**Hand-over after the visit to the racing team**

The team runs a drone league and wants a racing quadcopter built for one job: setting an official speed record. It will also be flown at shows, so they want ten a year.

What they need:

- **Speed:** at least 240 km/h, averaged over a level 100 m course.
- **Full power:** bursts of 5 s, four of them on one charge.
- **Mass:** 800 g ready to fly, packs included.
- **Strength:** each rotor mount must take 25 N of upward pull.
- **Transport:** it travels with its propellers on, in a case 330 mm square inside.
- **View:** the pilot flies by live video. The view must be set by hand, anywhere from straight along the rotor axes to 25° forward of them.
- **Safety:** a radio switch or a lost signal must stop all four rotors. A marshal must be able to cut the packs off by hand, without tools.
- **Ground:** it starts and lands on tarmac, and the cells must not touch it. They fly in dry weather only, at 5 to 35 °C.

What it must fit, since the team owns these already:

- Two five-cell lithium packs, used in series: 42 V full, 1,300 mAh, rated 95 C. Each is 35 x 42 x 75 mm, weighs 182 g and has an XT60 power plug.
- A camera 26 mm square with an M12 lens and an M2 thread in each side.
- A 5.8 GHz video antenna with an SMA plug.
- Propellers held on M5 threads.

**Price:** they accept about 1,500 euros a piece for materials and bought parts, without packs. There is no money for tooling.

The team's mechanics do their own repairs at the track, so a motor or a controller must come off without taking the whole aircraft apart.

# The design

## What 240 km/h asks of the rotors

240 km/h is 66.7 m/s, where the air's pressure is 0.5 × 1.2 × 66.7² = 2.7 kPa. A quadcopter this fast lies almost on its side and flies top first, so its plan view is its frontal area. Body, motors and arms come to about 0.009 m², and the flank adds about 0.0024 m² at a slight angle. With a drag coefficient of 1 that is 30.4 N. With 8.5 N of weight, the rotors must pull 32 N, with their axes 16° above the flight path.

| Each rotor, at 46,000 rpm (4,817 rad/s) | Needed | Given |
|---|---|---|
| Advance per turn | 66.7 / 767 = 87 mm | 112 mm pitch |
| Torque, propeller efficiency taken as 0.7 | 32 × 66.7 / (4 × 0.7 × 4,817) = 0.16 N m | 0.15 rated, 0.23 peak |
| Phase current at 3.8 mN m/A | 42 A | 40 A rated, 60 A peak |

The record pass therefore runs slightly above the motor's rating, for seconds only.

The other load case is the start. Four times 25 N on the brief's 800 g gives 125 m/s², at which the packs pull on their mounting with 0.364 × 125 = 46 N.

## A tall body behind a small roof

| Choice | Taken | Rejected |
|---|---|---|
| Packs | Upright under the frame: 70 x 42 mm in plan, behind a 71 mm body | Flat, side by side: 75 x 70 mm in plan, of which about 11 cm² juts out past the body |
| Propeller | 130 mm: tips turn at 313 m/s | 145 mm: 349 m/s, above the speed of sound |
| Frame | One plate of aluminium 7075 | Carbon laminate: about 27 g lighter, but poor for tapped holes and 2 mm pocket floors |
| Speed controllers | Upright on the four outer faces, in the slipstream | Stacked inside: little air over the transistors |
| Motor | Bought wound stator, own base and bell | Own winding: needs tooling. Complete motor: less work, but its bell isn't ours to size for 46,000 rpm |
| Body | Printed | Moulded: no tooling money, and ten a year |

The rotors stand 155 mm apart across and 165 mm along. That leaves 25 mm between neighbouring tips and about 11 mm from a tip to the body. The swept outline is 285 x 295 mm.

The skid's feet span 70 x 70 mm, which is as wide as they can stand behind the body and packs without adding frontal area. The centre of gravity lies about 77 mm above the tarmac by estimate, so the aircraft can lean about 23° before it tips; with feet spanning 60 x 32 mm it would be 12°. The feet also reach 3 mm below the battery straps. Level with them, the straps would wear on the tarmac, and a worn strap can drop a pack in flight.

## Arms under 25 N

The plate is 6.35 mm thick. Its arms are 6.5 mm wide, about the width of three phase wires side by side. From body post to motor axis an arm bends 25 × 83.5³ / (3 × 71,700 × 139) = 0.5 mm; the middle of the frame adds to that. The weakest section is at the tapped holes in the 8 mm centre bars, where 5 mm of width remains: 25 × 91.6 / 33.6 = 68 MPa, or 204 MPa with a notch factor of 3 at the threads, against the alloy's yield of about 500 MPa.

The centre is an open cross. The controllers' capacitors, the main leads and air pass between its bars.

## A bell for 46,000 rpm

The magnets sit inside a steel ring, so their pull goes outward into steel and not into glue. The ring is 1.3 mm thick, which also carries the magnets' flux. An aluminium cap closes the bell, and a comb on it spaces the fourteen magnets. The gap to the stator is 0.2 mm, so every seat that sets it is turned.

Two 4 x 9 mm ball bearings sit in the base with a shoulder between their outer rings. An O-ring preloads them with about 15 N by estimate. Rotor pull goes from the shaft through a washer into the lower bearing, then to the shoulder. One screw frees the bell for service.

The nut clamps propeller and cap against a collar on the shaft. Each blade pulls on its hub with about 0.9 kN by estimate, which calls for moulded long-glass nylon. Such propellers are bought.

## 120 A, and the heat

The packs can give 95 × 1.3 = 124 A. Each controller is held to 30 A from the supply, 120 A in all, which empties the packs in 1.3 × 3,600 / 120 = 39 s.

The controllers' capacitors are rated for 63 V against 42 V. A controller loses about 25 W at 60 A in the phase, by estimate. Its board and a finned sink over its transistors soak this up for 12 to 17 s, also by estimate, and the controller eases the throttle above 85 °C.

Main leads are 12 AWG, controller feeds 14 AWG and phase wires 18 AWG, taped along the arms. The isolator is a plug in the link between the packs with a pull-out key. In flight it snaps into a clip on the battery tray.

## The pilot's view

At 16° between rotor axis and flight path, the camera must look well up through the roof. It hangs on two pins in a 30 mm window and tilts from 0 to 28° off the rotor axes. Two set screws hold it.

## What each piece is made of

| Pieces | Material | Process, and what it asks |
|---|---|---|
| Frame | Aluminium 7075-T6 | Milled from both sides; the pads serve to hold it for the second |
| Motor base, bell cap | Aluminium 7075-T6 | Turned, then milled; running seats share a chucking |
| Rotor ring | Steel 11SMnPb30 | Turned from tube; it must be magnetic |
| Motor shaft, pivot pins | Steel 42CrMo4 | Turned |
| Shell, top, side blocks, tray, skid | ASA | Filament printing; it stands the 85 °C limit better than PLA |
| Heat sinks | Aluminium 6061-T6 | Milled; straight slots |
| Camera clamps; pivot collars | Aluminium 7075-T6; stainless 303 | Milled; turned |
| Grip pad; bus bars | EPDM; copper | Laser-cut from sheet |
| Circuit boards | FR4, heavy copper for power | Placed and reflowed |

Stators, bearings, magnets, propellers, radios, plugs and fasteners are bought.

## Assembly and repair at the track

1. Fit stack screws, tray and standoffs to the frame, then set the finished motors on top and screw them down from below.
2. Stack the distribution board, already wired, and the flight controller. Plug in the supply and USB leads while the stack is open.
3. Lower the shell over it; its openings reach the lower edge, so the wires need not be threaded.
4. Solder the controllers from outside and screw on their side blocks.
5. Fit the top with camera and antenna socket.
6. Test rotor directions and the signal-loss cut without propellers. Then fit propellers, packs and skid, and the key last.

A motor comes off with four screws and three solder joints at its controller, once that controller's side block and the arm's tape are off. For a controller, the cable tie is cut, the side block unscrewed and the wires unsoldered; on the left and right an aerial's glued cap must come off too.

## Check against the brief

| Target | Verdict |
|---|---|
| 240 km/h | To be tested. The torque is there, 0.16 N m against a peak of 0.23; drag and propeller efficiency are estimates, and the tips run near Mach 0.93, or 0.96 at 5 °C |
| Four bursts of 5 s | To be tested. The bursts take 20 s of the 39 s at full power, and the rest must cover take-off, turns and landing. Heat at 35 °C and the packs' sag at 5 °C are open too |
| 800 g | Missed: the tally is about 870 g with wires |
| 25 N per rotor mount | Met by calculation: 204 of 500 MPa in the frame; 6 N on each motor screw; with preload, 25 + 15 = 40 N on the shaft screw, which bears over 1 kN, and on the lower bearing, rated for about 180 N static |
| 330 mm case | Met: 285 x 295 mm |
| View 0 to 25° | Met: 0 to 28° by hand, once the two set screws are loosened with a 1.5 mm key; if the team wants no tool here, they must become thumbscrews |
| Stop by radio; isolate by hand | Stop: to be tested. Isolation: met with two hands, as the key pulls off its plug; whether the clip alone holds the plug against that pull is to be tested |
| Cells off the ground | Met: 6 mm, on the skid. Landing without tipping over: to be tested, as a sideways drift at touchdown can still tip it past its 23°; if it does, the feet must stand wider, at a cost in drag |
| Team's packs, camera, antenna, M5 propellers | Met for the first three: 42.6 mm between the tray's lips for 42 mm packs, a 30 mm window and M2 pins for the camera, an SMA socket. The propellers fit the M5 shafts, but are the team's own 130 mm across and fit for 46,000 rpm? |
| Repair | Met, but motors and controllers both need a soldering iron |
| 1,500 euros, no tooling | Not costed; the parts list must be priced before release. Printed bodies, bought stators and bought propellers serve it |

Weak spots, all still open:

- A carbon frame would recover only part of the excess mass: 27 of 70 g. With the aluminium one, the packs must shed at least 70 of their 364 g, and with it about 19% of their charge. That leaves at most 32 s at 120 A and takes a rating of 115 C or more; would the team buy such packs to reach 800 g?
- The XT60 plugs are rated for 60 A continuously and see 120 A in bursts. Their heating must be measured; if it is too much, the current limit must come down or the packs and the isolator need larger plugs.
- There is no fuse, so a short can start a fire. Racers of this kind fly without one, as a fuse that blows in the air drops the aircraft; on the ground, pulling the key breaks the link between the packs. Does the team want a fuse in that link, sized for the bursts?
- By estimate, the throttle eases after 12 to 17 s at full current, and four bursts take 20 s. The cooling between them must be worked out, and the sinks enlarged if it falls short. A bench run at power needs a blower.
- The motors are unsealed, and bearing life at 46,000 rpm is to be tested.

To the team: the model that follows still has the full 870 g, and the mass, the fuse and the propellers wait for your answers. I won't release it for flight until the radio stop and landings on its feet have been tested.

design.py (build123d, millimetres) builds the pieces and their assembly, and ends with product, the parts list, where each made piece names the folder of its shop programs. Its other words: bodies: what moves as one, the first standing still; joins: how the copies of a body hold; joints: a tree, each at 0 in the pose drawn; holds_by: the pair that keeps a setting, or hand, or load; stops: copies that meet at the end of a range; cables: drawn only; order: each copy with the way it comes from, and how far; show: about six seconds of the product at work; yearly: how many are made in a year; spec: the ratings, loads, sizes and flows of such a product; drives: what moves each axis; balances: it walks, flies, swims or balances. Part 1 of 2:

FILE: design.py
"""A speed-record quadcopter. Front is -y; left and right are the aircraft's own."""
import functools
import math

from build123d import *


LOW = (Align.CENTER, Align.CENTER, Align.MIN)
HIGH = (Align.CENTER, Align.CENTER, Align.MAX)
CUT = Mode.SUBTRACT
M3_FREE, M3_SINK, M2_FREE = 3.2, 6.8, 2.2
PRINT_PLAY = 0.2  # what a printed hole or gap comes out small

# ---- Battery stack, from the floor up
STRAP_W, STRAP_T, STRAP_Y = 16, 1.5, 8.5
PACK_X, PACK_Y, PACK_H, PACK_R = 35, 42, 75, 3
SKID_T, SKID_W, SKID_L, SKID_LIP = 1.5, 32, 70, 11
SKID_DEEP, SKID_GAP, SKID_SIDE = 3, 20, 8  # the feet: depth below the straps, gap between the toes, width of the side feet
GRIP_T = 1.5
TRAY_FLOOR, TRAY_H, TRAY_CHANNEL, TRAY_POST = 3.5, 8, 34, 9
TRAY_WINDOW, TRAY_WINDOW_X, TRAY_RIB = (22, 26), 14, 5.7
LIP_Y, LIP_T, LIP_W, LIP_H = PACK_Y / 2 + 0.3, 2.5, 32, 15  # the lips take the packs fore and aft on flat faces
CLIP_W, CLIP_WEB, CLIP_JAW, CLIP_BARB = 10, (19, 4), 1.2, 0.6  # holds the isolator in flight
CLIP_PLAY, CLIP_RELIEF, CLIP_NECK = 0.3, 1.2, 2  # the plug goes under the hook aslant, and its heel swings in over the jaw's relief
CLIP_RIB, CLIP_RIB_Z = 5, -9.5
USB_BOARD, USB_SOCKET = (18, 1, 12), (9, 3.2, 7.4)  # USB-C
PACK_Z = SKID_DEEP + STRAP_T + SKID_T
GRIP_Z = PACK_Z + PACK_H
TRAY_Z = GRIP_Z + GRIP_T
USB_Z = TRAY_Z - LIP_H / 2 + 1

# ---- Frame
SPAN_X, SPAN_Y = 155, 165
FRAME_T, CROSS_W = 6.35, 8
ARM_W, PAD_D, PAD_NECK, PAD_BLEND, ROOT_BLEND, FRAME_EDGE = 6.5, 30, 20, 10, 3, 0.5
PAD_HOLE, MOTOR_PCD = 7, 16  # motor foot: four M3 on a 16 circle
PAD_FLOOR, PAD_RIM, PAD_NOSE, PAD_VENT, PAD_VENT_AT = 2, 1.3, 4, 6, 9.5
STACK = 30.5  # standard board stack, M3 on a 30.5 square
MAIN_X, MAIN_Y = (-12.4, 12.4), 21.6  # where the main leads rise between the arms
FRAME_Z = TRAY_Z + TRAY_H
DECK = FRAME_Z + FRAME_T
ARM_L = math.hypot(SPAN_X, SPAN_Y) / 2
ARM_ANGLE = math.degrees(math.atan2(SPAN_Y, SPAN_X))
# name, direction of the arm, direction of the blades, 1 for anticlockwise from above
ROTORS = [("front right", 180 + ARM_ANGLE, 141, 1), ("front left", -ARM_ANGLE, 43, -1),
          ("rear left", ARM_ANGLE, 134, 1), ("rear right", 180 - ARM_ANGLE, 45, -1)]
WRAP_FROM, WRAP_TO, WRAP_T = 50, 89, 0.4
BAND_FROM, BAND_W, BAND_T = 62.5, 13, 0.7
SLEEVE_FROM, SLEEVE_L = 95, 5
ROOT_TIE = (2.5, 1)
PHASE_D = 2.3  # 18 AWG silicone wire

# ---- Body
BODY, POSTS, WALL = 54, 42, 1.6
BODY_R = (BODY - POSTS) / 2
SHELL_H, TOP_H, TOP_T = 31, 9, 3
POST_D, POST_L, POST_THREAD = 5, 35, 9
SCREW_WELL_D, SCREW_WELL = 6.2, 2
WINDOW_W, WINDOW_FRONT, WINDOW_REAR, WINDOW_R = 30, -16, 14.5, (4, 6)
ROOF = DECK + SHELL_H + TOP_H
BLOCK_W, BLOCK_T, BLOCK_WALL = 36, 8.5, 1.3
BLOCK_H, TAB_W, TAB_T, TAB_H = 35, 30, 1.7, 6
PORT, PORT_TOP, CRADLE_H = (-9.5, 15.6), 17.5, 5  # the opening behind each speed controller
VENT_W, VENT_PITCH = 1.6, 3.25
TIE_W, TIE_T, TIE_Z, TIE_HEAD_X = 3.6, 1.2, DECK + 29.2, -20
KNOB_D, KNOB_H, KNOB_AT = 4, 4, [(-34.5, 6.5), (33.5, 9)]

# ---- Boards
PCB_T = 1.6
ESC_W, ESC_H, ESC_GAP, ESC_UP = 32, 32, 1.8, 10.5
ESC_HOLES = [(-12.5, -7.8), (12.5, 12.7)]
ESC_PHASE_X, ESC_ROWS = -13.2, (-2, 4, 10)
ESC_FEED_X, ESC_FEED_Y = (9.9, 13.7), -3  # plus, minus
ESC_SIGNAL = (14.5, 1.7)
CAP_D, CAP_L, CAP_X, CAP_Y, CAP_PITCH = 10, 12.5, 5.1, -13.8, 5
FET_H, HEAT_PAD_T = 1, 0.7  # the pad as squeezed from 1, which takes up the scatter of the printed block
FINS, FIN_T, FIN_GAP, SINK_BASE, SINK_X, SINK_FROM = 7, 0.8, 1.6, 1, -2.8, -5
SINK_W, SINK_L, SINK_Z = FINS * FIN_T + (FINS - 1) * FIN_GAP, BLOCK_H / 2 - SINK_FROM, ESC_GAP + PCB_T + FET_H + HEAT_PAD_T
SINK_H = BLOCK_T - SINK_Z
ESC_SEAT = 3  # from the board to the screw heads
INSERT_D, INSERT_HOLE = 3, 2.9  # knurled M2 inserts
BAR_X, BAR_FROM, BAR_T, BAR_H = 6.5, -4, 1.52, 3.2
BOARD, PDB_T, PDB_TAB_W, PDB_TAB_Y = 37, 2, 32.4, 24.6
PDB_FEED_X, PDB_FEED_Y = (2, 7.4), 13.8
SPACER_D, SPACER_LOW, SPACER_L, DAMPER_T, DAMPER_HOLE = 5.5, 2.5, 5, 1.5, 4
SIGNAL_X, PORT_X, SOCKET_AT, SOCKET_H = 7.5, -5.5, 15.3, 4.5  # upright JST-SH sockets along each edge of the flight controller, seen from outside
USB_LEAD_AT = (8.8, 1)
MOUTH, MOUTH_UP = 18, 1.5  # the distribution board's socket lies flat
PDB_Z = DECK + SPACER_LOW
FC_Z = PDB_Z + PDB_T + SPACER_L + DAMPER_T
VTX, RX, RADIO_Z, TAPE_T = (25, 4, 13), (21.5, 3.5, 12), DECK + 23.5, 1

# ---- Camera and antenna
PIVOT_Y, PIVOT_Z, TILT = -2, ROOF - 5.5, 25  # TILT: from upright
CAMERA_W, CAMERA_R, CAMERA_BACK, CAMERA_NOSE = 26, 4, 9, 11.5
CAMERA_DOME = [(17, 0.5), (13, 5), (9.5, 7.5)]  # radius against height
TILT_MOST = 28
SWING_RELIEF = 0.3  # under the roof, where the camera's shoulder passes its stop
LENS_D, LENS_FROM, LENS_TO = 17.5, 19, 25
PIN_D, PIN_L, PIN_STUB, PIN_SLOT = 3, 12, 4, (0.8, 1)
PIN_PLAY, PIN_RELIEF = 0.03, (1.5, 1.3)
CLAMP_X, PIVOT_COLLAR_D = 20.6, 4.5
CLAMP, CLAMP_TOP = (6, 6, 7.5), 4.5
SMA_Y, SMA_LEAN, SMA_SEAT, SMA_WALL, SMA_WELL = 24.5, 45, -3.5, 2.5, 11.5  # along the antenna, from the roof
SMA_D, SMA_HOLE, SMA_AF, SMA_BODY = 6.35, 6.5, 8, (6.4, 5.5)  # SMA, 1/4-36 thread
SMA_FLANGE = 1.5  # the socket's hexagon bears on the top from inside
STEM_D, STEM_BEND_AT, STEM_BEND, STEM_R, STEM_L = 3.6, 33, 12, 40, 28.5
HEAD_D, HEAD_L = 17, 11.5
COAX_Y, COAX_Z = 16.2, (ROOF - 6, ROOF - 15)
AERIAL_D, AERIAL_OUT = (2.2, 1.2), [(-16.4, BODY / 2), (BODY / 2, -16)]  # the right one is sleeved

# ---- Power plugs: XT60, 16 x 8, pins 7.2 apart
XT_W, XT_T, XT_L, XT_PITCH, XT_DEEP = 16, 8, 16, 7.2, 8
MINUS, PLUS = -1, 1  # minus is the pin on the chamfered side
PLUG_X, PLUG_Y, PLUG_Z = [x - XT_PITCH / 2 for x in MAIN_X], 28, 33  # a pin of each under its main lead
BALANCE_X, BALANCE_Y, KEY_SLEEVE, PLUG_SLEEVE, SOCKET_GRIP = 10, 24, 8, 4, 8
KEY_AT, KEY_HEADING, KEY_ROLL = (22.5, 93, 79.5), 56, 12  # out on its leads; for flight it snaps into the clip on the tray
KEY_GRIP, KEY_RIB = 11, 0.9
GRIP_DENT = (9, 0.6, 4)
MAIN_D, FEED_D = 4, 3  # 12 AWG and 14 AWG silicone wire

# ---- Motor, 2407 outrunner; heights from the pad
BELL_D, RING_Z, RING_TOP = 29, 5.6, 15.2
RING_ID, RING_LIP = 26.4, 25  # the ring's wall carries the magnets' flux at under 1.7 T
STATOR_D, STATOR_H, STATOR_Z, TEETH, POLES, AIR_GAP = 24, 7, 6.4, 12, 14, 0.2
TOOTH_W, YOKE_D, SHOE_T, SLOT_GAP, COIL_FROM, TURNS, TURN_D = 1.6, 13.6, 0.8, 1.4, 7.2, 4, 0.95
FOOT_D, FOOT_H, FOOT_BAY_R, FOOT_BAY_AT = 26, 4, 6.5, 13.3
TUBE_D, TUBE_SHOULDER_D, TUBE_BORE = 11, 12.4, 8
BEARING_ID, BEARING_OD, BEARING_W, BEARING_Z = 4, 9, 4, 0.6  # 684 ZZ
BALL_PATH, BALL_D = (BEARING_ID + BEARING_OD) / 4, 1.6
BEARING_SEAT = BEARING_OD - 0.01  # N7, a light press
JOURNAL_D = BEARING_ID - 0.01  # a push fit: with its screw out, the bell lifts off
STATOR_TOP = STATOR_Z + STATOR_H
SHAFT_FOOT = BEARING_Z  # screw and washer seat on the shaft's end, and clamp no bearing
PRELOAD_CORD, PRELOAD_GAP = 1, 0.8  # an O-ring under the collar presses the inner rings together with about 15 N
MAGNET_W, MAGNET_PLAY, COMB_H = 4.2, 0.08, 2.5  # teeth on the cap space the magnets
CAP_RIM_Z, CAP_UNDER, CAP_HUB_D, CAP_HUB_Z, CAP_CROWN_Z, SEAT_D, SEAT_Z = 17.2, 15.9, 9, 14.9, 18.4, 12, 19
SKIRT_D, SKIRT_Z = STATOR_D + 2 * AIR_GAP, STATOR_TOP + 0.1 - COMB_H
SPOKES, SPOKE_W, SPOKE_R, SPOKE_IN, SPOKE_OUT = 6, 2.2, 1.3, 6.5, 12.9
WINDOW_FLOOR = CAP_UNDER - 0.1  # the windows just break through, and leave the skirt its hold on the rim
SERRATIONS, SERRATION_DEEP = 12, 0.25  # they bite into the propeller's hub
SHAFT_D, SHAFT_TOP, SHAFT_BORE, SHAFT_PRESS = 5, 35, 2.5, 0.03  # M5 x 0.8 propeller shaft
COLLAR_D, COLLAR_Z, THREAD_FROM, SHAFT_BORE_Z, RETAINER_THREAD = 6.5, STATOR_TOP + PRELOAD_GAP, 26, 16.5, 7
GLUE, EDGE, LEAD = 0.04, 0.15, 0.3  # play of a bonded seat, broken edge, lead-in chamfer

# ---- Propeller, 130 across, pitch 112
# The sections' centres lie on the line of the blade's pull, 0.9 kN at 46,000 rpm: under 50 MPa in the blade and 65 at the bore, against 120 for the moulding when moist.
HUB_D, HUB_H, HUB_BORE, BLADE_EDGE = 13.5, 8, 5.03, 0.3
# radius, leading and trailing edge across, leading and trailing edge high, thickness, 1 for an oval root and 0 for an aerofoil
BLADE = [(2, 6.2, -6.0, 4.3, 3.5, 6.6, 1), (7, 6.2, -4.9, 5.6, 2.2, 6.2, 1), (13, 6.5, -3.8, 7.7, 0.3, 4.2, 1), (19, 7.4, -4.2, 8.5, -1.2, 2.6, 0.6),
         (26, 8.2, -5.7, 7.9, -1.6, 1.8, 0.2), (35, 8.5, -6.3, 6.9, -0.7, 1.3, 0), (44, 8.2, -6.2, 6.2, 0.3, 0.95, 0), (53, 7.4, -5.3, 5.6, 1.3, 0.7, 0),
         (60, 6.4, -4.3, 5.2, 2.0, 0.5, 0), (63, 5.3, -3.8, 4.9, 2.3, 0.4, 0), (65, 2.8, -3.4, 4.2, 2.5, 0.35, 0)]
CAMBER = 0.03


def turned(points):
    """A half section, radius against height, to revolve about z."""
    with BuildSketch(Plane.XZ) as half:
        Polygon(*points, align=None)
    return half.sketch


def polar(radius, angle):
    return radius * math.cos(math.radians(angle)), radius * math.sin(math.radians(angle))


# ======== Frame ========

def pad_flank():
    """The angle between the pad's straight flanks and the arm."""
    return math.degrees(math.asin(PAD_D / 2 / math.hypot(PAD_NECK, ARM_W / 2)) - math.atan2(ARM_W / 2, PAD_NECK))


@functools.cache
def frame_outline():
    neck, post = (ARM_L - PAD_NECK, ARM_W / 2), POSTS / math.sqrt(2)
    touch = Vector(ARM_L, 0) + Vector(polar(PAD_D / 2, 90 + pad_flank()))
    with BuildSketch() as arm:
        with BuildLine():
            Polyline((touch.X, -touch.Y), (neck[0], -neck[1]), (post, -neck[1]), (post, neck[1]), neck, touch)
            ThreePointArc(touch, (ARM_L + PAD_D / 2, 0), (touch.X, -touch.Y))
        make_face()
        fillet([v for v in arm.vertices() if abs(v.X - neck[0]) < 0.01], PAD_BLEND)
    with BuildSketch() as outline:
        for angle in (45, -45):  # capacitors, leads and air pass between the bars of this cross
            Rectangle(2 * post, CROSS_W, rotation=angle)
        with GridLocations(POSTS, POSTS, 2, 2):
            Circle(BODY_R - FRAME_EDGE)
        for _, angle, *_ in ROTORS:
            add(arm.sketch, rotation=angle)
        fillet([v for v in outline.vertices() if math.hypot(v.X, v.Y) < post + BODY_R], ROOT_BLEND)
    return outline.sketch


@functools.cache
def pad_pocket():
    """Under each motor, about its axis, with the arm toward -x."""
    radius = PAD_D / 2 - PAD_RIM
    x, y = polar(radius, 90 + pad_flank())
    with BuildSketch() as pocket:
        with BuildLine():
            Polyline((x, -y), (-radius / math.sin(math.radians(pad_flank())), 0), (x, y))
            ThreePointArc((x, y), (radius, 0), (x, -y))
        make_face()
        fillet(pocket.vertices().sort_by(Axis.X)[0], PAD_NOSE)
    return pocket.sketch


def pad_vents():
    return [Vector(polar(ARM_L, arm)) + Vector(polar(PAD_VENT_AT, arm + turn)) for _, arm, *_ in ROTORS for turn in (-90, 0, 90)]


def motor_holes():
    return [Vector(polar(ARM_L, arm)) + Vector(polar(MOTOR_PCD / 2, arm + 45 + 90 * k)) for _, arm, *_ in ROTORS for k in range(4)]


def make_frame():
    with BuildPart() as frame:
        extrude(frame_outline(), FRAME_T)
        chamfer(frame.edges().group_by(Axis.Z)[-1], FRAME_EDGE)
        with BuildSketch(), Locations(*[Rot(0, 0, arm) * Pos(ARM_L, 0) for _, arm, *_ in ROTORS]):
            add(pad_pocket())
        extrude(amount=FRAME_T - PAD_FLOOR, mode=CUT)
        with Locations(*[polar(ARM_L, arm) for _, arm, *_ in ROTORS]):
            Hole(PAD_HOLE / 2)
        with Locations(*pad_vents()):
            Hole(PAD_VENT / 2)
        with Locations(*motor_holes()):
            Hole(M3_FREE / 2)
        with GridLocations(POSTS, POSTS, 2, 2):
            Hole(M3_FREE / 2)
        with GridLocations(STACK, STACK, 2, 2):  # tapped M3
            Hole(1.5)
    return frame.part


def arm_section(grow):
    """The arm with its three wires on top, across the arm."""
    with BuildSketch(Plane.YZ) as section:
        with Locations((0, PHASE_D / 2)):
            SlotOverall(3 * PHASE_D + 2 * grow, PHASE_D + 2 * grow)
        with Locations((0, PHASE_D / 2)):
            Rectangle(ARM_W + 2 * grow, FRAME_T + PHASE_D / 2 + grow, align=(Align.CENTER, Align.MAX))
        if grow:
            fillet(section.vertices().group_by(Axis.Y)[0], grow)
    return section.sketch


def make_arm_wrap():
    with BuildPart() as wrap:
        extrude(arm_section(WRAP_T), WRAP_TO - WRAP_FROM)
        extrude(arm_section(0), WRAP_TO - WRAP_FROM, mode=CUT)
    return wrap.part


def make_arm_band(width=BAND_W, thick=BAND_T):
    with BuildPart() as band:
        extrude(arm_section(WRAP_T + thick), width)
        extrude(arm_section(WRAP_T), width, mode=CUT)
    return band.part


def make_root_tie():
    width, thick = ROOT_TIE
    with BuildPart() as tie:
        add(make_arm_band(width, thick))
        with Locations((width / 2, -ARM_W / 2 - WRAP_T - thick / 2, -1)):
            Box(width + 2, 4, 3.5, align=(Align.CENTER, Align.MAX, Align.CENTER))
    return tie.part


def make_lead_sleeve():
    with BuildPart() as sleeve:
        with BuildSketch(Plane.YZ), Locations((0, PHASE_D / 2 + WRAP_T)):
            SlotOverall(3 * PHASE_D + 2 * WRAP_T, PHASE_D + 2 * WRAP_T)
            SlotOverall(3 * PHASE_D, PHASE_D, mode=CUT)
        extrude(amount=SLEEVE_L)
    return sleeve.part


# ======== Motor ========

def make_motor_base():
    seat, tube, shoulder = BEARING_SEAT / 2, (TUBE_D - GLUE) / 2, TUBE_SHOULDER_D / 2
    low, high = BEARING_Z + BEARING_W, STATOR_TOP - BEARING_W
    with BuildPart() as base:
        revolve(turned([(seat + LEAD, 0), (FOOT_D / 2, 0), (FOOT_D / 2, FOOT_H - 1.5), (FOOT_D / 2 - 1.5, FOOT_H), (shoulder, FOOT_H), (shoulder, STATOR_Z),
                        (tube, STATOR_Z), (tube, STATOR_TOP - LEAD), (tube - LEAD, STATOR_TOP), (seat + LEAD, STATOR_TOP), (seat, STATOR_TOP - LEAD), (seat, high),
                        (TUBE_BORE / 2, high), (TUBE_BORE / 2, low), (seat, low), (seat, LEAD)]), Axis.Z)
        with PolarLocations(FOOT_BAY_AT, 4):
            Cylinder(FOOT_BAY_R, FOOT_H, align=LOW, mode=CUT)
        with PolarLocations(MOTOR_PCD / 2, 4, 45):
            Cylinder(1.5, FOOT_H, align=LOW, mode=CUT)
    return base.part


def make_stator_core():
    with BuildPart() as core:
        with BuildSketch(Plane.XY.offset(STATOR_Z)):
            Circle(STATOR_D / 2)
            Circle(STATOR_D / 2 - SHOE_T, mode=CUT)
            with PolarLocations(STATOR_D / 2, TEETH, 180 / TEETH):
                Rectangle(4 * SHOE_T, SLOT_GAP, mode=CUT)
            with PolarLocations(0, TEETH):
                Rectangle(STATOR_D / 2 - SHOE_T / 2, TOOTH_W, align=(Align.MIN, Align.CENTER))
            Circle(YOKE_D / 2)
            Circle(TUBE_D / 2, mode=CUT)
        extrude(amount=STATOR_H)
        chamfer(core.edges().filter_by(GeomType.CIRCLE).sort_by(SortBy.RADIUS)[:2], 2 * EDGE)
    return core.part


def make_winding():
    inner, crest = TOOTH_W / 2, TOOTH_W / 2 + TURN_D
    with BuildSketch() as turns:
        with BuildLine():
            steps = [COIL_FROM + k * TURN_D for k in range(TURNS + 1)]
            for a, b in zip(steps, steps[1:]):
                ThreePointArc((a, crest - 0.3), ((a + b) / 2, crest), (b, crest - 0.3))
            Polyline((steps[-1], crest - 0.3), (steps[-1], inner), (COIL_FROM, inner), (COIL_FROM, crest - 0.3))
        make_face()
    with BuildPart() as coil:
        revolve(turns.sketch.moved(Pos(0, 0, STATOR_H / 2)), Axis((0, 0, STATOR_H / 2), (1, 0, 0)), 180)
        extrude(turns.sketch, STATOR_H / 2, dir=(0, 0, 1))
        mirror(about=Plane.XZ)
        mirror(about=Plane.XY)
    with BuildPart() as winding:
        with Locations((0, 0, STATOR_Z + STATOR_H / 2)), PolarLocations(0, TEETH):
            add(coil.part)
        star = STATOR_Z - crest + 0.35  # the links from coil to coil
        revolve(turned([(YOKE_D / 2 - 0.3, star), (COIL_FROM + 0.3, star), (COIL_FROM + 0.3, star + 0.5), (YOKE_D / 2 - 0.3, star + 0.5)]), Axis.Z)
    return winding.part


def make_bearing_outer():
    out = BEARING_OD / 2
    with BuildPart() as ring:
        revolve(turned([(3.7, 0), (out - EDGE, 0), (out, EDGE), (out, BEARING_W - EDGE), (out - EDGE, BEARING_W), (3.7, BEARING_W), (3.7, BEARING_W - 0.3), (2.85, BEARING_W - 0.3), (2.85, 0.3), (3.7, 0.3)]), Axis.Z)
        with Locations((0, 0, BEARING_W / 2)):
            Torus(BALL_PATH, BALL_D / 2)
    return ring.part


def make_bearing_inner():
    with BuildPart() as ring:
        add(make_tube(5.6, BEARING_ID, BEARING_W))
        chamfer(ring.edges().filter_by(GeomType.CIRCLE).sort_by(SortBy.RADIUS)[:2], EDGE)
        with Locations((0, 0, BEARING_W / 2)):  # raceway
            Torus(BALL_PATH, BALL_D / 2 + 0.02, mode=CUT)
    return ring.part


def make_preload_ring():
    with BuildPart() as ring:
        Torus((BEARING_ID + PRELOAD_CORD) / 2, PRELOAD_CORD / 2)
    return ring.part


def make_tube(outer, inner, length):
    with BuildPart() as tube:
        Cylinder(outer / 2, length, align=LOW)
        Hole(inner / 2)
    return tube.part


def make_magnet():
    inner, outer = STATOR_D / 2 + AIR_GAP, (RING_ID - GLUE) / 2
    with BuildPart() as magnet:
        revolve(turned([(inner, STATOR_Z), (outer - EDGE, STATOR_Z), (outer, STATOR_Z + EDGE), (outer, STATOR_TOP), (inner, STATOR_TOP)]), Axis.Z)
        Box(BELL_D, MAGNET_W, RING_TOP, align=(Align.MIN, Align.CENTER, Align.MIN), mode=Mode.INTERSECT)
    return magnet.part


def make_rotor_ring():
    with BuildPart() as ring:
        revolve(turned([(RING_LIP / 2, RING_Z), (BELL_D / 2 - 0.2, RING_Z), (BELL_D / 2, RING_Z + 0.2), (BELL_D / 2, RING_TOP), (RING_ID / 2 + 0.3, RING_TOP),
                        (RING_ID / 2, RING_TOP - 0.3), (RING_ID / 2, STATOR_Z), (RING_LIP / 2, STATOR_Z)]), Axis.Z)
    return ring.part


@functools.cache
def bell_window():
    with BuildSketch() as window:
        Circle(SPOKE_OUT)
        Circle(SPOKE_IN, mode=CUT)
        apex = SPOKE_W / 2 / math.sin(math.pi / SPOKES)
        x, y = polar(BELL_D, 180 / SPOKES)
        Polygon((apex, 0), (apex + x, -y), (apex + x, y), align=None, mode=Mode.INTERSECT)
        fillet(window.vertices(), SPOKE_R)
    return window.sketch


def make_bell_cap():
    bore, rim, spigot, skirt = SHAFT_D / 2, BELL_D / 2, (RING_ID - GLUE) / 2, SKIRT_D / 2
    with BuildPart() as cap:
        revolve(turned([(bore + LEAD, CAP_HUB_Z), (CAP_HUB_D / 2, CAP_HUB_Z), (CAP_HUB_D / 2, CAP_UNDER), (skirt, CAP_UNDER), (skirt, SKIRT_Z),
                        (spigot - LEAD, SKIRT_Z), (spigot, SKIRT_Z + LEAD), (spigot, RING_TOP), (rim, RING_TOP), (rim, CAP_RIM_Z - 0.5),
                        (rim - 0.5, CAP_RIM_Z), (SEAT_D / 2 + 0.6, CAP_CROWN_Z), (SEAT_D / 2, SEAT_Z), (bore, SEAT_Z), (bore, CAP_HUB_Z + LEAD)]), Axis.Z)
        with Locations((0, 0, SKIRT_Z)), PolarLocations(skirt, POLES):
            Box(5, MAGNET_W + MAGNET_PLAY, COMB_H, align=LOW, mode=CUT)
        with BuildSketch(Plane.XY.offset(WINDOW_FLOOR)), PolarLocations(0, SPOKES):
            add(bell_window())
        extrude(amount=SEAT_Z - WINDOW_FLOOR, mode=CUT)
        with BuildPart(mode=Mode.PRIVATE) as groove:
            with BuildSketch(Plane.YZ):
                Polygon((0, SEAT_Z - SERRATION_DEEP), (SERRATION_DEEP, SEAT_Z), (-SERRATION_DEEP, SEAT_Z), align=None)
            extrude(amount=SPOKE_IN)
        with PolarLocations(0, SERRATIONS):
            add(groove.part, mode=CUT)
    return cap.part


def make_motor_shaft():
    journal, r, core = JOURNAL_D / 2, SHAFT_D / 2, 2.05 / 2
    with BuildPart() as shaft:  # from quenched and tempered bar
        revolve(turned([(1.25, SHAFT_FOOT), (journal - LEAD, SHAFT_FOOT), (journal, SHAFT_FOOT + LEAD), (journal, COLLAR_Z),
                        (COLLAR_D / 2, COLLAR_Z), (COLLAR_D / 2, CAP_HUB_Z), (r + SHAFT_PRESS / 2, CAP_HUB_Z), (r + SHAFT_PRESS / 2, SEAT_Z - 0.5), (r, SEAT_Z - 0.2),
                        (r, SHAFT_TOP - 0.5), (r - 0.5, SHAFT_TOP), (SHAFT_BORE / 2, SHAFT_TOP), (SHAFT_BORE / 2, SHAFT_BORE_Z), (core, SHAFT_BORE_Z - 0.08),
                        (core, SHAFT_FOOT + RETAINER_THREAD), (1.25, SHAFT_FOOT + RETAINER_THREAD)]), Axis.Z)
    return shaft.part


# ======== Propellers ========

def blade_section(radius, lead_y, trail_y, lead_z, trail_z, thick, full):
    """A cambered aerofoil across the blade, with a blunt trailing edge."""
    nose, tail = Vector(lead_y, lead_z), Vector(trail_y, trail_z)
    along = tail - nose
    up = Vector(along.Y, -along.X).normalized()

    def point(s, side):
        foil = 5 * (0.2969 * math.sqrt(s) - 0.126 * s - 0.3516 * s ** 2 + 0.2843 * s ** 3 - 0.1036 * s ** 4)
        oval = math.sqrt(s * (1.06 - s)) / 1.06
        half = thick * ((1 - full) * foil + full * oval) + s * BLADE_EDGE / 2
        return nose + along * s + up * (4 * CAMBER * along.length * s * (1 - s) + side * half)

    stations = [((k / 6) ** 2, 1 if k < 0 else -1) for k in range(-6, 7)]
    with BuildSketch(Plane.YZ.offset(radius)) as section:
        with BuildLine():
            add(Edge.make_spline([point(*s) for s in stations], parameters=list(range(len(stations)))))
            Line(point(1, -1), point(1, 1))
        make_face()
    return section.sketch


def blade_rows():
    """BLADE with a row halfway between each two, on a smooth curve through them."""
    slopes = [[(q - p) / (b[0] - a[0]) for p, q in zip(a, b)] for a, b in zip(BLADE[:1] + BLADE[:-1], BLADE[1:] + BLADE[-1:])]
    rows = BLADE[:1]
    for a, b, leaving, arriving in zip(BLADE, BLADE[1:], slopes, slopes[1:]):
        rows += [[(p + q) / 2 + (b[0] - a[0]) * (u - v) / 8 for p, q, u, v in zip(a, b, leaving, arriving)], b]
    return rows


def make_propeller_ccw():
    with BuildPart() as blade:
        sections = [blade_section(*row) for row in blade_rows()]
        for k in range(0, len(sections) - 1, 2):
            loft(sections[k:k + 3])
    with BuildPart() as propeller:
        Cylinder(HUB_D / 2, HUB_H, align=LOW, rotation=(0, 0, -90))
        with PolarLocations(0, 2):
            add(blade.part)
        Hole(HUB_BORE / 2)
    return propeller.part


def make_propeller_cw():
    with BuildPart() as propeller:
        mirror(make_propeller_ccw(), about=Plane.XZ)
    return propeller.part


# ======== Body ========

def side_plane(k, out=0):
    """The face of speed controller k, seen from outside: 0 rear, 1 right, 2 front, 3 left."""
    return Plane(origin=(*polar(BODY / 2 + out, 90 + 90 * k), ESC_UP), x_dir=(*polar(1, 180 + 90 * k), 0), z_dir=(*polar(1, 90 + 90 * k), 0))


def make_body_shell():
    boss = 2 * INSERT_D
    with BuildPart() as shell:
        with BuildSketch():
            RectangleRounded(BODY, BODY, BODY_R)
            RectangleRounded(BODY - 2 * WALL, BODY - 2 * WALL, BODY_R - WALL, mode=CUT)
        extrude(amount=SHELL_H)
        with BuildPart(mode=Mode.PRIVATE) as cradle:  # behind each standoff, clear of the boards
            bore = POST_D / 2 + 0.25
            revolve(turned([(bore + 0.6, 0), (BODY_R - 1, 0), (BODY_R - 1, CRADLE_H), (bore, CRADLE_H), (bore, 0.6)]), Axis.Z, 90)
        for k in range(4):
            add(cradle.part.moved(Rot(0, 0, 90 * k) * Pos(POSTS / 2, POSTS / 2)))
        for k in range(4):
            face = side_plane(k)
            for x, y in ESC_HOLES:  # bosses for the speed controllers, with a slope beneath
                foot = max(y - boss / 2 - ESC_GAP, -ESC_UP)
                with BuildSketch(Plane(face.from_local_coords((x, 0, 0)), x_dir=face.z_dir, z_dir=-face.x_dir)):
                    Polygon((0, foot), (ESC_GAP, y - boss / 2 if foot > -ESC_UP else foot), (ESC_GAP, y + boss / 2), (0, y + boss / 2), align=None)
                extrude(amount=boss / 2, both=True)
            with BuildSketch(face.offset(ESC_GAP)), Locations(*ESC_HOLES):
                Circle(INSERT_HOLE / 2)
            extrude(amount=-ESC_GAP - WALL, mode=CUT)
            with BuildSketch(face) as port:  # for wires and air; open below, so that the shell comes down over the wired stack
                with Locations((PORT[0], -ESC_UP)):
                    Rectangle(PORT[1] - PORT[0], PORT_TOP, align=Align.MIN)
                chamfer(port.vertices().group_by(Axis.Y)[-1], 2)
            extrude(amount=-WALL, mode=CUT)
        with Locations((BODY / 2 - 3, POSTS / 2 + 3.6, COAX_Z[1] - DECK - 1.5)):  # the coaxial tail comes back in here
            Box(9, 2.6, SHELL_H, align=LOW, mode=CUT)
    return shell.part


def antenna_plane(base):
    """Square to the antenna, where it meets the roof; base is the roof's height."""
    return Plane(origin=(0, SMA_Y, base), x_dir=(1, 0, 0), z_dir=(0, *polar(1, 90 - SMA_LEAN)))


def make_body_top():
    pivot = PIVOT_Z - DECK - SHELL_H
    antenna = antenna_plane(TOP_H)
    with BuildPart() as top:
        with BuildSketch():
            RectangleRounded(BODY, BODY, BODY_R)
        extrude(amount=TOP_H)
        chamfer(top.edges().group_by(Axis.Z)[-1], 0.5)
        with BuildSketch():  # hollow beneath, between the bosses
            RectangleRounded(BODY - 2 * WALL, BODY - 2 * WALL, BODY_R - WALL)
            with Locations((0, PIVOT_Y)):
                Rectangle(BODY, CLAMP[1] + 4, mode=CUT)
            with Locations((0, BODY / 2)):
                Rectangle(SMA_AF + 6, BODY - 2 * WINDOW_REAR, mode=CUT)
        extrude(amount=TOP_H - TOP_T, mode=CUT)
        with Locations((0, 0, POST_L - SHELL_H)), GridLocations(POSTS, POSTS, 2, 2):
            Cylinder(BODY_R - WALL + 0.3, TOP_H - 1 - (POST_L - SHELL_H), align=LOW)
        with BuildSketch() as window:
            with Locations((0, (WINDOW_FRONT + WINDOW_REAR) / 2)):
                Rectangle(WINDOW_W, WINDOW_REAR - WINDOW_FRONT)
            fillet(window.vertices().group_by(Axis.Y)[0], WINDOW_R[0])
            fillet(window.vertices().group_by(Axis.Y)[-1], WINDOW_R[1])
        extrude(amount=TOP_H, mode=CUT)
        chamfer(top.faces().sort_by(Axis.Z)[-1].inner_wires()[0].edges(), 0.5)
        stop = PIVOT_Y - CAMERA_W / 2 - 0.03  # the camera's case meets this edge at both ends of its tilt
        relief = WINDOW_FRONT - SWING_RELIEF
        with BuildSketch(Plane.YZ):
            Polygon((stop, 0), (stop, 0.3), (relief, 0.3 + (stop - relief) / math.tan(math.radians(TILT_MOST))), (relief, TOP_H - TOP_T),
                    (WALL - BODY / 2, TOP_H - TOP_T), (WALL - BODY / 2, 0), align=None)
        extrude(amount=5, both=True)
        with Locations((0, 0, TOP_H)):
            with GridLocations(POSTS, POSTS, 2, 2):
                CounterBoreHole((M3_FREE + PRINT_PLAY) / 2, SCREW_WELL_D / 2, SCREW_WELL)
            with Locations((0, PIVOT_Y)), GridLocations(2 * CLAMP_X, 0, 2, 1):
                Hole((M3_FREE + PRINT_PLAY) / 2)
        with Locations((0, PIVOT_Y)), GridLocations(2 * CLAMP_X, 0, 2, 1):  # pockets for the camera's clamps
            Box(CLAMP[0] + 0.2, CLAMP[1] + 0.2, pivot + CLAMP_TOP, align=LOW, mode=CUT)
        with Locations((0, PIVOT_Y, pivot)):
            Cylinder(PIN_D / 2 + 0.2, BODY, rotation=(0, 90, 0), mode=CUT)
        with Locations(antenna.offset(SMA_SEAT)):  # seat for the SMA bulkhead socket, with room for a box spanner
            Cylinder(SMA_WELL / 2, 15, align=LOW, mode=CUT)
            Cylinder((SMA_HOLE + PRINT_PLAY) / 2, SMA_WALL, align=HIGH, mode=CUT)
        with Locations(antenna.offset(SMA_SEAT - SMA_WALL)):
            Box(SMA_BODY[0] + 0.4, SMA_BODY[0] + 0.4, 12, align=HIGH, mode=CUT)
            with Locations((SMA_AF / 2, 0, -1.4)):
                Box(SMA_AF, 3, 12, align=HIGH, mode=CUT)
        with BuildSketch(antenna.offset(SMA_SEAT - SMA_WALL)):  # its hexagon seats here, and is kept from turning
            RegularPolygon(SMA_AF / 2 + PRINT_PLAY, 6, major_radius=False)
        extrude(amount=-12, mode=CUT)
        with Locations((0, WINDOW_REAR)):  # blunts the edge where its pocket meets the window
            Box(SMA_BODY[0] + 0.4, 2.4, TOP_H - TOP_T, align=LOW, mode=CUT)
        with Locations((BODY / 2, COAX_Y), *AERIAL_OUT):  # notches for the coaxial tail and the receiver's aerials
            Box(2 * WALL + 0.4, 2 * WALL + 0.4, COAX_Z[0] - DECK - SHELL_H + 1.8, align=LOW, mode=CUT)
    return top.part


def make_side_block():
    """In the speed controller's own frame: z points out from the shell's wall."""
    room = BLOCK_T - BLOCK_WALL
    board_top = ESC_GAP + PCB_T
    with BuildPart() as block:
        Box(BLOCK_W, BLOCK_H, BLOCK_T, align=LOW)
        chamfer(block.edges().filter_by(Axis.Y).group_by(Axis.Z)[-1], 0.8)
        Box(BLOCK_W - 2 * BLOCK_WALL, BLOCK_H - 2 * BLOCK_WALL + 0.4, room, align=LOW, mode=CUT)
        with Locations((0, (BLOCK_H + TAB_H) / 2)):  # the cable tie goes round this tab
            Box(TAB_W, TAB_H, TAB_T, align=LOW)
        with Locations((0, 0, board_top)), Locations(*ESC_HOLES):  # posts that press the board down
            Cylinder(3.2, room - board_top, align=LOW)
        with Locations((0, 0, BLOCK_T)), Locations(*ESC_HOLES):
            CounterBoreHole((M2_FREE + PRINT_PLAY) / 2, 2.1, BLOCK_T - board_top - ESC_SEAT)
        with Locations((0, -BLOCK_H / 2, board_top)), GridLocations(VENT_PITCH, 0, 9, 1):  # air passes from top to bottom
            Box(VENT_W + 0.2, 2 * BLOCK_WALL, room - board_top, align=LOW, mode=CUT)
        with Locations((BAR_X + VENT_PITCH, BLOCK_H / 2, board_top), (-BLOCK_W / 2 + 5, BLOCK_H / 2, board_top)):
            Box(VENT_W + 0.2, 2 * BLOCK_WALL, room - board_top, align=LOW, mode=CUT)
        with Locations((SINK_X, BLOCK_H / 2, SINK_Z - 0.3)):  # the heat sink's end lies open to the air from above
            Box(SINK_W + 0.3, 2 * BLOCK_WALL, room - SINK_Z + 0.3, align=LOW, mode=CUT)
        with Locations((SINK_X, SINK_FROM - 0.2, room)):  # its fins stand in this window, whose edges press on the two outer ones
            Box(SINK_W - 2 * FIN_T - FIN_GAP, BLOCK_H, BLOCK_WALL, align=(Align.CENTER, Align.MIN, Align.MIN), mode=CUT)
        with Locations((BAR_X, BLOCK_H / 2 - BLOCK_WALL)):  # notch for the bus bar's end
            Box(VENT_W + 0.3, 2 * BLOCK_WALL, room, align=LOW, mode=CUT)
        with Locations((0, -BLOCK_H / 2)):  # notch for the capacitors
            Box(2 * CAP_X + CAP_D, 2 * BLOCK_WALL, ESC_GAP + 0.2, align=LOW, mode=CUT)
        with Locations(*[(-BLOCK_W / 2, y) for y in ESC_ROWS]):  # notches for the phase wires
            Box(2 * BLOCK_WALL, PHASE_D + 1.2, board_top + PHASE_D + 0.6, align=LOW, mode=CUT)
    return block.part


def make_heat_sink():
    """Its base lies on z = 0; the fins run along y."""
    with BuildPart() as sink:
        Box(SINK_W, SINK_L, SINK_H, align=LOW)
        with Locations((0, 0, SINK_BASE)), GridLocations(FIN_T + FIN_GAP, 0, FINS - 1, 1):
            Box(FIN_GAP, SINK_L, SINK_H, align=LOW, mode=CUT)
        with Locations((0, 0, SINK_H - BLOCK_WALL)), GridLocations(SINK_W - FIN_T, 0, 2, 1):
            Box(FIN_T, SINK_L, SINK_H, align=LOW, mode=CUT)
    return sink.part


def make_heat_pad():
    with BuildPart() as pad:
        Box(SINK_W, 2 * (ESC_ROWS[1] - SINK_FROM), HEAT_PAD_T, align=HIGH)
    return pad.part


def make_aerial_cap():
    with BuildPart() as cap:
        Cylinder(KNOB_D / 2, KNOB_H, align=LOW)
        fillet(cap.edges().group_by(Axis.Z)[-1], 1)
    return cap.part


def make_standoff():
    r = POST_D / 2
    with BuildPart() as post:
        revolve(turned([(1.5, 0), (r - LEAD, 0), (r, LEAD), (r, POST_L - LEAD), (r - LEAD, POST_L), (1.5, POST_L), (1.5, POST_L - POST_THREAD),
                        (1.25, POST_L - POST_THREAD), (1.25, POST_THREAD), (1.5, POST_THREAD)]), Axis.Z)
    return post.part


def make_damper():
    waist, rim = DAMPER_HOLE / 2, 3
    with BuildPart() as damper:
        revolve(turned([(1.5, -DAMPER_T), (rim, -DAMPER_T), (rim, 0), (waist, 0), (waist, PCB_T), (rim, PCB_T), (rim, PCB_T + DAMPER_T), (1.5, PCB_T + DAMPER_T)]), Axis.Z)
    return damper.part


def make_cable_tie():
    reach = BODY / 2 + TAB_T
    with BuildSketch() as path:
        with BuildLine():
            for k in range(4):
                turn, centre = Rot(0, 0, 90 * k), Vector(POSTS / 2, POSTS / 2)
                tab = Vector(TAB_W / 2, reach) - centre
                angle = math.degrees(math.atan2(tab.Y, tab.X) - math.acos(BODY_R / tab.length))
                a, m, b = (centre + Vector(polar(BODY_R, t)) for t in (angle, 45, 90 - angle))
                points = [(turn * Pos(p)).position for p in ((-TAB_W / 2, reach), (TAB_W / 2, reach), a, m, b, (reach, TAB_W / 2))]
                Polyline(*points[:3])
                ThreePointArc(*points[2:5])
                Line(*points[4:])
        make_face()
    with BuildPart() as tie:
        with BuildSketch():
            offset(path.sketch, TIE_T)
            with Locations((TIE_HEAD_X, reach + 1.9)):
                RectangleRounded(6, 6, 0.8)
            add(path.sketch, mode=CUT)
        extrude(amount=TIE_W)
        with Locations((TIE_HEAD_X, reach + 2.6)):
            Box(1.4, 2.6, 1, align=LOW, mode=CUT)
        with Locations((TIE_HEAD_X, reach + 2.6, TIE_W)):
            Box(3, 2, 0.8, align=HIGH, mode=CUT)
    return tie.part


# ======== Boards, bare ========

def make_speed_controller():
    with BuildPart() as board:
        with BuildSketch():
            RectangleRounded(ESC_W, ESC_H, 1)
        extrude(amount=PCB_T)
        with Locations(*ESC_HOLES):
            Hole(M2_FREE / 2)
    return board.part


def make_bus_bar():
    with BuildPart() as bar:
        with BuildSketch():
            Rectangle(BLOCK_H / 2 - BAR_FROM, BAR_H, align=Align.MIN)
        extrude(amount=BAR_T)
    return bar.part


@functools.cache
def distribution_outline():
    with BuildSketch() as outline:
        RectangleRounded(BOARD, BOARD, 3)
        RectangleRounded(PDB_TAB_W, PDB_TAB_Y, 1, align=(Align.CENTER, Align.MIN))
    return outline.sketch


def make_distribution_board():
    with BuildPart() as board:
        extrude(distribution_outline(), PDB_T)
        with GridLocations(STACK, STACK, 2, 2):
            Hole(M3_FREE / 2)
    return board.part


def make_flight_controller():
    with BuildPart() as board:
        with BuildSketch():
            RectangleRounded(BOARD, BOARD, 3)
        extrude(amount=PCB_T)
        with GridLocations(STACK, STACK, 2, 2):
            Hole(DAMPER_HOLE / 2)
    return board.part


def make_radio(size):
    """A small board with its shield can; its back lies on y = 0."""
    with BuildPart() as radio:
        Box(size[0], 1, size[2], align=(Align.CENTER, Align.MIN, Align.CENTER))
        Box(size[0] - 4, size[1], size[2] - 2, align=(Align.CENTER, Align.MIN, Align.CENTER))
    return radio.part


def make_foam_tape():
    with BuildPart() as tape:
        Box(18, TAPE_T, 10, align=(Align.CENTER, Align.MIN, Align.CENTER))
    return tape.part


def make_capacitor():
    """It stands on z = 0, where its leads go into the board."""
    r = CAP_D / 2
    with BuildPart() as can:
        revolve(turned([(0, 0), (r - 0.5, 0), (r, 0.5), (r, 1.5), (r - 0.5, 2), (r, 2.5), (r, CAP_L - 0.5), (r - 0.5, CAP_L), (0, CAP_L)]), Axis.Z)
    return can.part


def make_usb_board():
    """Its back lies on y = 0, and the socket opens downward."""
    with BuildPart() as board:
        Box(*USB_BOARD, align=(Align.CENTER, Align.MIN, Align.CENTER))
        with BuildSketch(Plane.XY.offset(-USB_BOARD[2] / 2 - 1)), Locations((0, USB_BOARD[1] + USB_SOCKET[1] / 2)):
            SlotOverall(*USB_SOCKET[:2])
        extrude(amount=USB_SOCKET[2])
        with BuildSketch(Plane.XY.offset(-USB_BOARD[2] / 2 - 1)), Locations((0, USB_BOARD[1] + USB_SOCKET[1] / 2)):
            SlotOverall(8.34, 2.56)
            Rectangle(6.7, 0.7, mode=CUT)
        extrude(amount=6.2, mode=CUT)
        with Locations((-6, USB_BOARD[1], 3)):  # boot button
            Box(3, 1.5, 4, align=(Align.CENTER, Align.MIN, Align.CENTER))
    return board.part


# ======== Camera: the pivot is the x axis, the lens looks along z ========

def make_camera():
    with BuildPart() as camera:
        with BuildSketch(Plane.XY.offset(-CAMERA_BACK)):
            RectangleRounded(CAMERA_W, CAMERA_W, CAMERA_R)
        extrude(amount=CAMERA_BACK + CAMERA_NOSE)
        chamfer(camera.edges().group_by(Axis.Z)[0], 1)
        with BuildSketch(Plane.XZ):  # the domed front and the lens's collar
            with BuildLine():
                ThreePointArc(*CAMERA_DOME)
                Polyline(CAMERA_DOME[-1], (8, CAMERA_NOSE), (0, CAMERA_NOSE), (0, -CAMERA_BACK), (CAMERA_DOME[0][0], -CAMERA_BACK), CAMERA_DOME[0])
            make_face()
        revolve(axis=Axis.Z, mode=Mode.INTERSECT)
        with Locations((0, 0, CAMERA_NOSE)):  # M12 x 0.5 lens mount
            Hole(6, 7)
        with Locations(Plane.YZ.offset(CAMERA_W / 2), Plane.ZY.offset(CAMERA_W / 2)):  # M2 side threads
            Hole(1, PIN_STUB + 1)
        with Locations((0, 6, -CAMERA_BACK)):  # the lead's plug
            Box(8, 4, 2, align=HIGH)
    return camera.part


def make_lens():
    r = LENS_D / 2
    with BuildPart() as lens:
        revolve(turned([(0, CAMERA_NOSE - 6), (6, CAMERA_NOSE - 6), (6, CAMERA_NOSE), (r - 0.4, CAMERA_NOSE), (r - 0.4, CAMERA_NOSE + 2.5), (6.5, CAMERA_NOSE + 2.5),
                        (6.5, LENS_FROM - 1.5), (r, LENS_FROM), (r, LENS_TO - 0.4), (r - 0.4, LENS_TO), (r - 1.3, LENS_TO), (r - 1.3, LENS_TO - 2), (0, LENS_TO - 2)]), Axis.Z)
        with Locations((0, 0, CAMERA_NOSE)), PolarLocations(r - 0.2, 24):  # the lock ring's knurl
            Box(1.4, 0.9, 2.5, align=LOW, mode=CUT)
    return lens.part


def make_lens_glass():
    r = LENS_D / 2 - 1.3
    with BuildPart() as glass:
        with BuildSketch(Plane.XZ):
            with BuildLine():
                Polyline((0, LENS_TO + 1), (0, LENS_TO - 2), (r, LENS_TO - 2), (r, LENS_TO - 0.8))
                TangentArc((0, LENS_TO + 1), (r, LENS_TO - 0.8), tangent=(1, 0))
            make_face()
        revolve(axis=Axis.Z)
    return glass.part

def make_pivot_pin():
    r = (PIN_D - PIN_PLAY) / 2
    with BuildPart() as pin:
        revolve(turned([(0, -PIN_STUB), (0.7, -PIN_STUB), (1, 0.3 - PIN_STUB), (1, -PIN_RELIEF[1]), (PIN_RELIEF[0] / 2, -PIN_RELIEF[1]), (PIN_RELIEF[0] / 2, 0),
                        (r, 0), (r, PIN_L - LEAD), (r - LEAD, PIN_L), (0, PIN_L)]), Axis.Z)
        with Locations((0, 0, PIN_L)):
            Box(PIN_D, *PIN_SLOT, align=HIGH, mode=CUT)
    return pin.part


def make_pivot_collar():
    return make_tube(PIVOT_COLLAR_D, PIN_D + 0.1, (WINDOW_W - CAMERA_W) / 2 - PRINT_PLAY)


def make_camera_clamp():
    with BuildPart() as clamp:
        with Locations((0, 0, CLAMP_TOP)):
            Box(*CLAMP, align=HIGH)
        Cylinder(PIN_D / 2, CLAMP[0], rotation=(0, 90, 0), mode=CUT)
        Cylinder(1.5, CLAMP_TOP, align=LOW, rotation=(0, 0, 45), mode=CUT)
    return clamp.part


# ======== Antenna, along z from the roof ========

def make_antenna_socket():
    back = SMA_SEAT - SMA_WALL
    with BuildPart() as socket:
        with Locations((0, 0, back)):
            Box(SMA_BODY[0], SMA_BODY[0], SMA_BODY[1], align=HIGH)
            Cylinder(SMA_D / 2, 9.5, align=LOW)
        with BuildSketch(Plane.XY.offset(back)):
            RegularPolygon(SMA_AF / 2, 6, major_radius=False)
        extrude(amount=-SMA_FLANGE)
        with Locations((SMA_BODY[0] / 2, 0, back - SMA_BODY[1] / 2 - 0.3)):
            Cylinder(1.2, 3, align=LOW, rotation=(0, 90, 0))
    return socket.part


def make_hexagon(across, height, bore):
    with BuildPart() as nut:
        with BuildSketch():
            RegularPolygon(across / 2, 6, major_radius=False)
        extrude(amount=height)
        flat, corner = across / 2, across / math.sqrt(3) + 0.01
        drop = (corner - flat) * math.tan(math.radians(30))
        revolve(turned([(bore / 2, 0), (flat - 0.01, 0), (corner, drop), (corner, height - drop), (flat - 0.01, height), (bore / 2, height)]), Axis.Z, mode=Mode.INTERSECT)
    return nut.part


def make_antenna_plug():
    with BuildPart() as plug:
        with Locations((0, 0, 0.5)):
            add(make_hexagon(SMA_AF, 6.5, 0.1))
        with Locations((0, 0, -1.5)):
            Cylinder(SMA_AF / 2 - 0.2, 8.5, align=LOW)
            Cylinder(SMA_D / 2, 5, align=LOW, mode=CUT)
    return plug.part


def stem_end():
    """Square to the stem, at its tip."""
    y, z = polar(STEM_R, 180 - STEM_BEND)
    heading = Vector(0, *polar(1, 90 - STEM_BEND))
    return Plane(origin=Vector(0, STEM_R + y, STEM_BEND_AT + z) + heading * STEM_L, x_dir=(1, 0, 0), z_dir=heading)


def make_antenna_stem():
    with BuildPart() as stem:
        revolve(turned([(0, 7), (3.1, 7), (3.1, 25.5), (2.5, 26.5), (2.5, STEM_BEND_AT - 1), (STEM_D / 2, STEM_BEND_AT), (0, STEM_BEND_AT)]), Axis.Z)
        with BuildSketch(Plane.XY.offset(STEM_BEND_AT)):
            Circle(STEM_D / 2)
        revolve(axis=Axis((0, STEM_R, STEM_BEND_AT), (-1, 0, 0)), revolution_arc=STEM_BEND)
        with Locations(stem_end()):
            Cylinder(STEM_D / 2, STEM_L, align=HIGH)
    return stem.part


def make_antenna_head():
    with BuildPart() as head:
        Cylinder(HEAD_D / 2 - 0.25, HEAD_L, align=LOW)
        fillet(head.edges().group_by(Axis.Z)[-1], 1.2)
        Cylinder(HEAD_D / 2, 3, align=LOW)
        fillet(head.edges().group_by(Axis.Z)[0], 1)
    return head.part


# ======== Battery and power plugs ========

def make_battery_tray():
    web, mouth = LIP_Y + CLIP_WEB[1], LIP_Y + CLIP_WEB[1] + XT_T + 0.1
    jaw, face = -XT_W - CLIP_PLAY, -LIP_Y - LIP_T
    root, relief, foot = LIP_Y + CLIP_NECK, jaw - CLIP_RELIEF, jaw - CLIP_RELIEF - CLIP_JAW
    with BuildPart() as tray:
        with BuildSketch():
            RectangleRounded(BODY, 2 * LIP_Y, BODY_R)
        extrude(amount=TRAY_FLOOR)
        with GridLocations(POSTS, POSTS, 2, 2):
            Cylinder(TRAY_POST / 2, TRAY_H, align=LOW)
        with GridLocations(0, LIP_Y + TRAY_CHANNEL / 2, 1, 2):  # ribs from post to post, under the capacitors
            Box(POSTS, LIP_Y - TRAY_CHANNEL / 2, TRAY_RIB, align=LOW)
        with BuildSketch(Plane.XZ):  # the straps run over these rounded wings
            with Locations((0, TRAY_FLOOR / 2)):
                wings = Rectangle(2 * PACK_X, TRAY_FLOOR)
            fillet(wings.vertices().group_by(Axis.Y)[-1], TRAY_FLOOR - 0.5)
        extrude(amount=TRAY_CHANNEL / 2, both=True)
        with BuildSketch(), GridLocations(2 * TRAY_WINDOW_X, 0, 2, 1):
            RectangleRounded(*TRAY_WINDOW, 4)
        extrude(amount=TRAY_H, mode=CUT)
        with BuildSketch(Plane.YZ):  # front lip
            Polygon((-LIP_Y, TRAY_FLOOR), (face, TRAY_FLOOR), (face, -LIP_H), (-LIP_Y - 1, -LIP_H), (-LIP_Y, 1 - LIP_H), align=None)
        extrude(amount=LIP_W / 2, both=True)
        with Locations((0, face, USB_Z - TRAY_Z)):  # ledges above and below the USB board take the plug's push and pull
            with GridLocations(USB_BOARD[0] - 4, 0, 2, 1):
                Box(4, TAPE_T + USB_BOARD[1], USB_BOARD[2] + 3, align=(Align.CENTER, Align.MAX, Align.CENTER))
            Box(USB_BOARD[0], TAPE_T + USB_BOARD[1], USB_BOARD[2] + 0.4, align=(Align.CENTER, Align.MAX, Align.CENTER), mode=CUT)
        with BuildSketch(Plane.YZ):  # rear lip, braced on the rib, and necked at its end to give the jaw its length
            Polygon((LIP_Y, TRAY_RIB), (LIP_Y, foot + 1), (LIP_Y + 1, foot), (root, foot), (root, jaw), (web, jaw + web - root), (web, TRAY_FLOOR), align=None)
        extrude(amount=CLIP_WEB[0] / 2, both=True)
        with BuildSketch(Plane.YZ):  # the isolator's clip: a hook over the plug's chamfered side, and a springy jaw with a barb under it
            Polygon((web, TRAY_FLOOR), (web, 0), (mouth - 2.4, 0), (mouth, -2.4), (mouth + 1.2, -2.4), (mouth + 1.2, TRAY_FLOOR), align=None)
            Polygon((root, relief), (root, foot), (mouth + 1.6, foot), (mouth + 1.6, jaw - 0.3), (mouth + 0.3, jaw + CLIP_BARB), (mouth, jaw + CLIP_BARB), (mouth - 0.3, jaw),
                    (mouth - 0.9, jaw), (mouth - 2.6, relief), align=None)
        extrude(amount=CLIP_W / 2, both=True)
        with Locations((0, web, CLIP_RIB_Z)):  # this rib sits low in the plug's finger grip, clear of its swing, and holds it endways
            Box(GRIP_DENT[2] - 0.5, 2 * GRIP_DENT[1] - 0.2, CLIP_RIB)
        with Locations(Plane.XY.rotated((180, 0, 0))), GridLocations(POSTS, POSTS, 2, 2):
            CounterSinkHole((M3_FREE + PRINT_PLAY) / 2, M3_SINK / 2, counter_sink_angle=90)
    return tray.part


def make_skid():
    """The pouches' guard, strapped under them; its feet lie fore and aft of the straps and reach below them."""
    heel, toe = TRAY_CHANNEL / 2, SKID_L / 2
    with BuildPart() as skid:
        with BuildSketch(Plane.XY.offset(SKID_DEEP + STRAP_T)):
            RectangleRounded(2 * (PACK_X - PACK_R), 2 * LIP_Y, PACK_R)
            with GridLocations(2 * TRAY_WINDOW_X + 2, 0, 2, 1):
                RectangleRounded(*TRAY_WINDOW, 4, mode=CUT)
        extrude(amount=SKID_T)
        with BuildSketch(Plane.YZ):
            Polygon((heel, 0), (toe - 0.6, 0), (toe, 0.6), (toe, SKID_DEEP + 1.8), (LIP_Y + 2, PACK_Z + 1), (LIP_Y + 1.4, SKID_LIP), (LIP_Y, SKID_LIP), (LIP_Y, PACK_Z), (heel, PACK_Z), align=None)
            mirror(about=Plane.YZ)
        extrude(amount=SKID_W / 2, both=True)
        Box(SKID_GAP, SKID_L + 2, SKID_DEEP, align=LOW, mode=CUT)  # leaves a foot at each end
        with GridLocations(2 * PACK_X - SKID_SIDE, heel + LIP_Y, 2, 2):  # side feet, under the packs' corners
            Box(SKID_SIDE, LIP_Y - heel, PACK_Z, align=LOW)
    return skid.part


@functools.cache
def grip_outline():
    with BuildSketch() as outline:
        RectangleRounded(2 * (PACK_X - PACK_R), TRAY_CHANNEL, 2)
        with GridLocations(2 * TRAY_WINDOW_X, 0, 2, 1):
            RectangleRounded(*TRAY_WINDOW, 4, mode=CUT)
    return outline.sketch


def make_grip_pad():
    with BuildPart() as pad:
        extrude(grip_outline(), GRIP_T)
    return pad.part


def make_battery_pack():
    with BuildPart() as pack:
        Box(PACK_X, PACK_Y, PACK_H, align=LOW)
        fillet(pack.edges(), PACK_R)
    return pack.part


def make_battery_strap():
    """Its underside lies on z = 0."""
    top, edge, corner = TRAY_Z + TRAY_FLOOR - SKID_DEEP, PACK_X - PACK_R, PACK_Z + PACK_R - SKID_DEEP
    meets = PACK_X, STRAP_T + PACK_R * math.tan(math.acos(PACK_R / (corner - STRAP_T)))
    with BuildSketch() as taut:  # over the tray's wings, round the packs' corners and under the skid
        Polygon((-edge, STRAP_T), (edge, STRAP_T), meets, (PACK_X, top), (-PACK_X, top), (-meets[0], meets[1]), align=None)
        fillet(taut.vertices().group_by(Axis.Y)[1], PACK_R)
        fillet(taut.vertices().group_by(Axis.Y)[-1], TRAY_FLOOR - 0.5)
    with BuildPart() as strap:
        with BuildSketch(Plane.XZ):
            offset(taut.sketch, STRAP_T)
            with Locations((-PACK_X - STRAP_T, top / 2)):  # the hook-and-loop overlap
                RectangleRounded(2 * STRAP_T, top * 0.6, 0.7)
            add(taut.sketch, mode=CUT)
        extrude(amount=STRAP_W / 2, both=True)
    return strap.part


def xt60_outline(less=0):
    with BuildSketch() as outline:
        Rectangle(XT_W - 2 * less, XT_T - 2 * less)
        chamfer(outline.vertices().group_by(Axis.X)[0], 2.4 - 0.6 * less)
        fillet(outline.vertices().group_by(Axis.X)[-1], 0.6)
    return outline.sketch


def make_xt60_plug(sleeve):
    """Its mouth is at z = 0; the solder cups and their sleeves point along z."""
    with BuildPart() as plug:
        extrude(xt60_outline(), XT_L)
        extrude(xt60_outline(0.9), XT_DEEP, mode=CUT)
        with GridLocations(XT_PITCH, 0, 2, 1):
            with Locations((0, 0, 1)):
                Cylinder(1.75, XT_DEEP, align=LOW)
            with Locations((0, 0, XT_L)):
                Cylinder(MAIN_D / 2 + 0.7, sleeve, align=LOW)
        with Locations((0, 0, XT_L - 3.5)), GridLocations(0, XT_T, 1, 2):  # finger grips
            Box(GRIP_DENT[0], 2 * GRIP_DENT[1], GRIP_DENT[2], mode=CUT)
    return plug.part


def make_xt60_socket(grip):
    with BuildPart() as socket:
        extrude(xt60_outline(), -grip)
        extrude(xt60_outline(0.9), XT_DEEP)
        with Locations((0, 0, 0.5)), GridLocations(XT_PITCH, 0, 2, 1):
            Cylinder(1.75, XT_DEEP, align=LOW, mode=CUT)
    return socket.part


def make_loop_key():
    with BuildPart() as key:  # the ribbed cap covers the solder cups and their 12 AWG bridge
        add(make_xt60_socket(KEY_GRIP))
        for k in range(3):
            extrude(Plane.XY.offset(3.5 * k - KEY_GRIP) * xt60_outline(-KEY_RIB * (1 - k / 3)), 1.5)
    return key.part


def make_plug_pad():
    with BuildPart() as pad:  # keeps the plugs from flapping and off the pouches
        Box(PLUG_X[1] - PLUG_X[0] + XT_W, PLUG_Y - (XT_T + PACK_Y) / 2, SOCKET_GRIP + XT_L, align=Align.MIN)
    return pad.part


def make_balance_plug():
    with BuildPart() as plug:  # JST-XH, six ways at 2.5
        Box(15.7, 4, 7.5, align=LOW)
        with Locations((0, -2, 0)), GridLocations(10, 0, 2, 1):
            Box(1, 1.6, 6, align=LOW)
    return plug.part
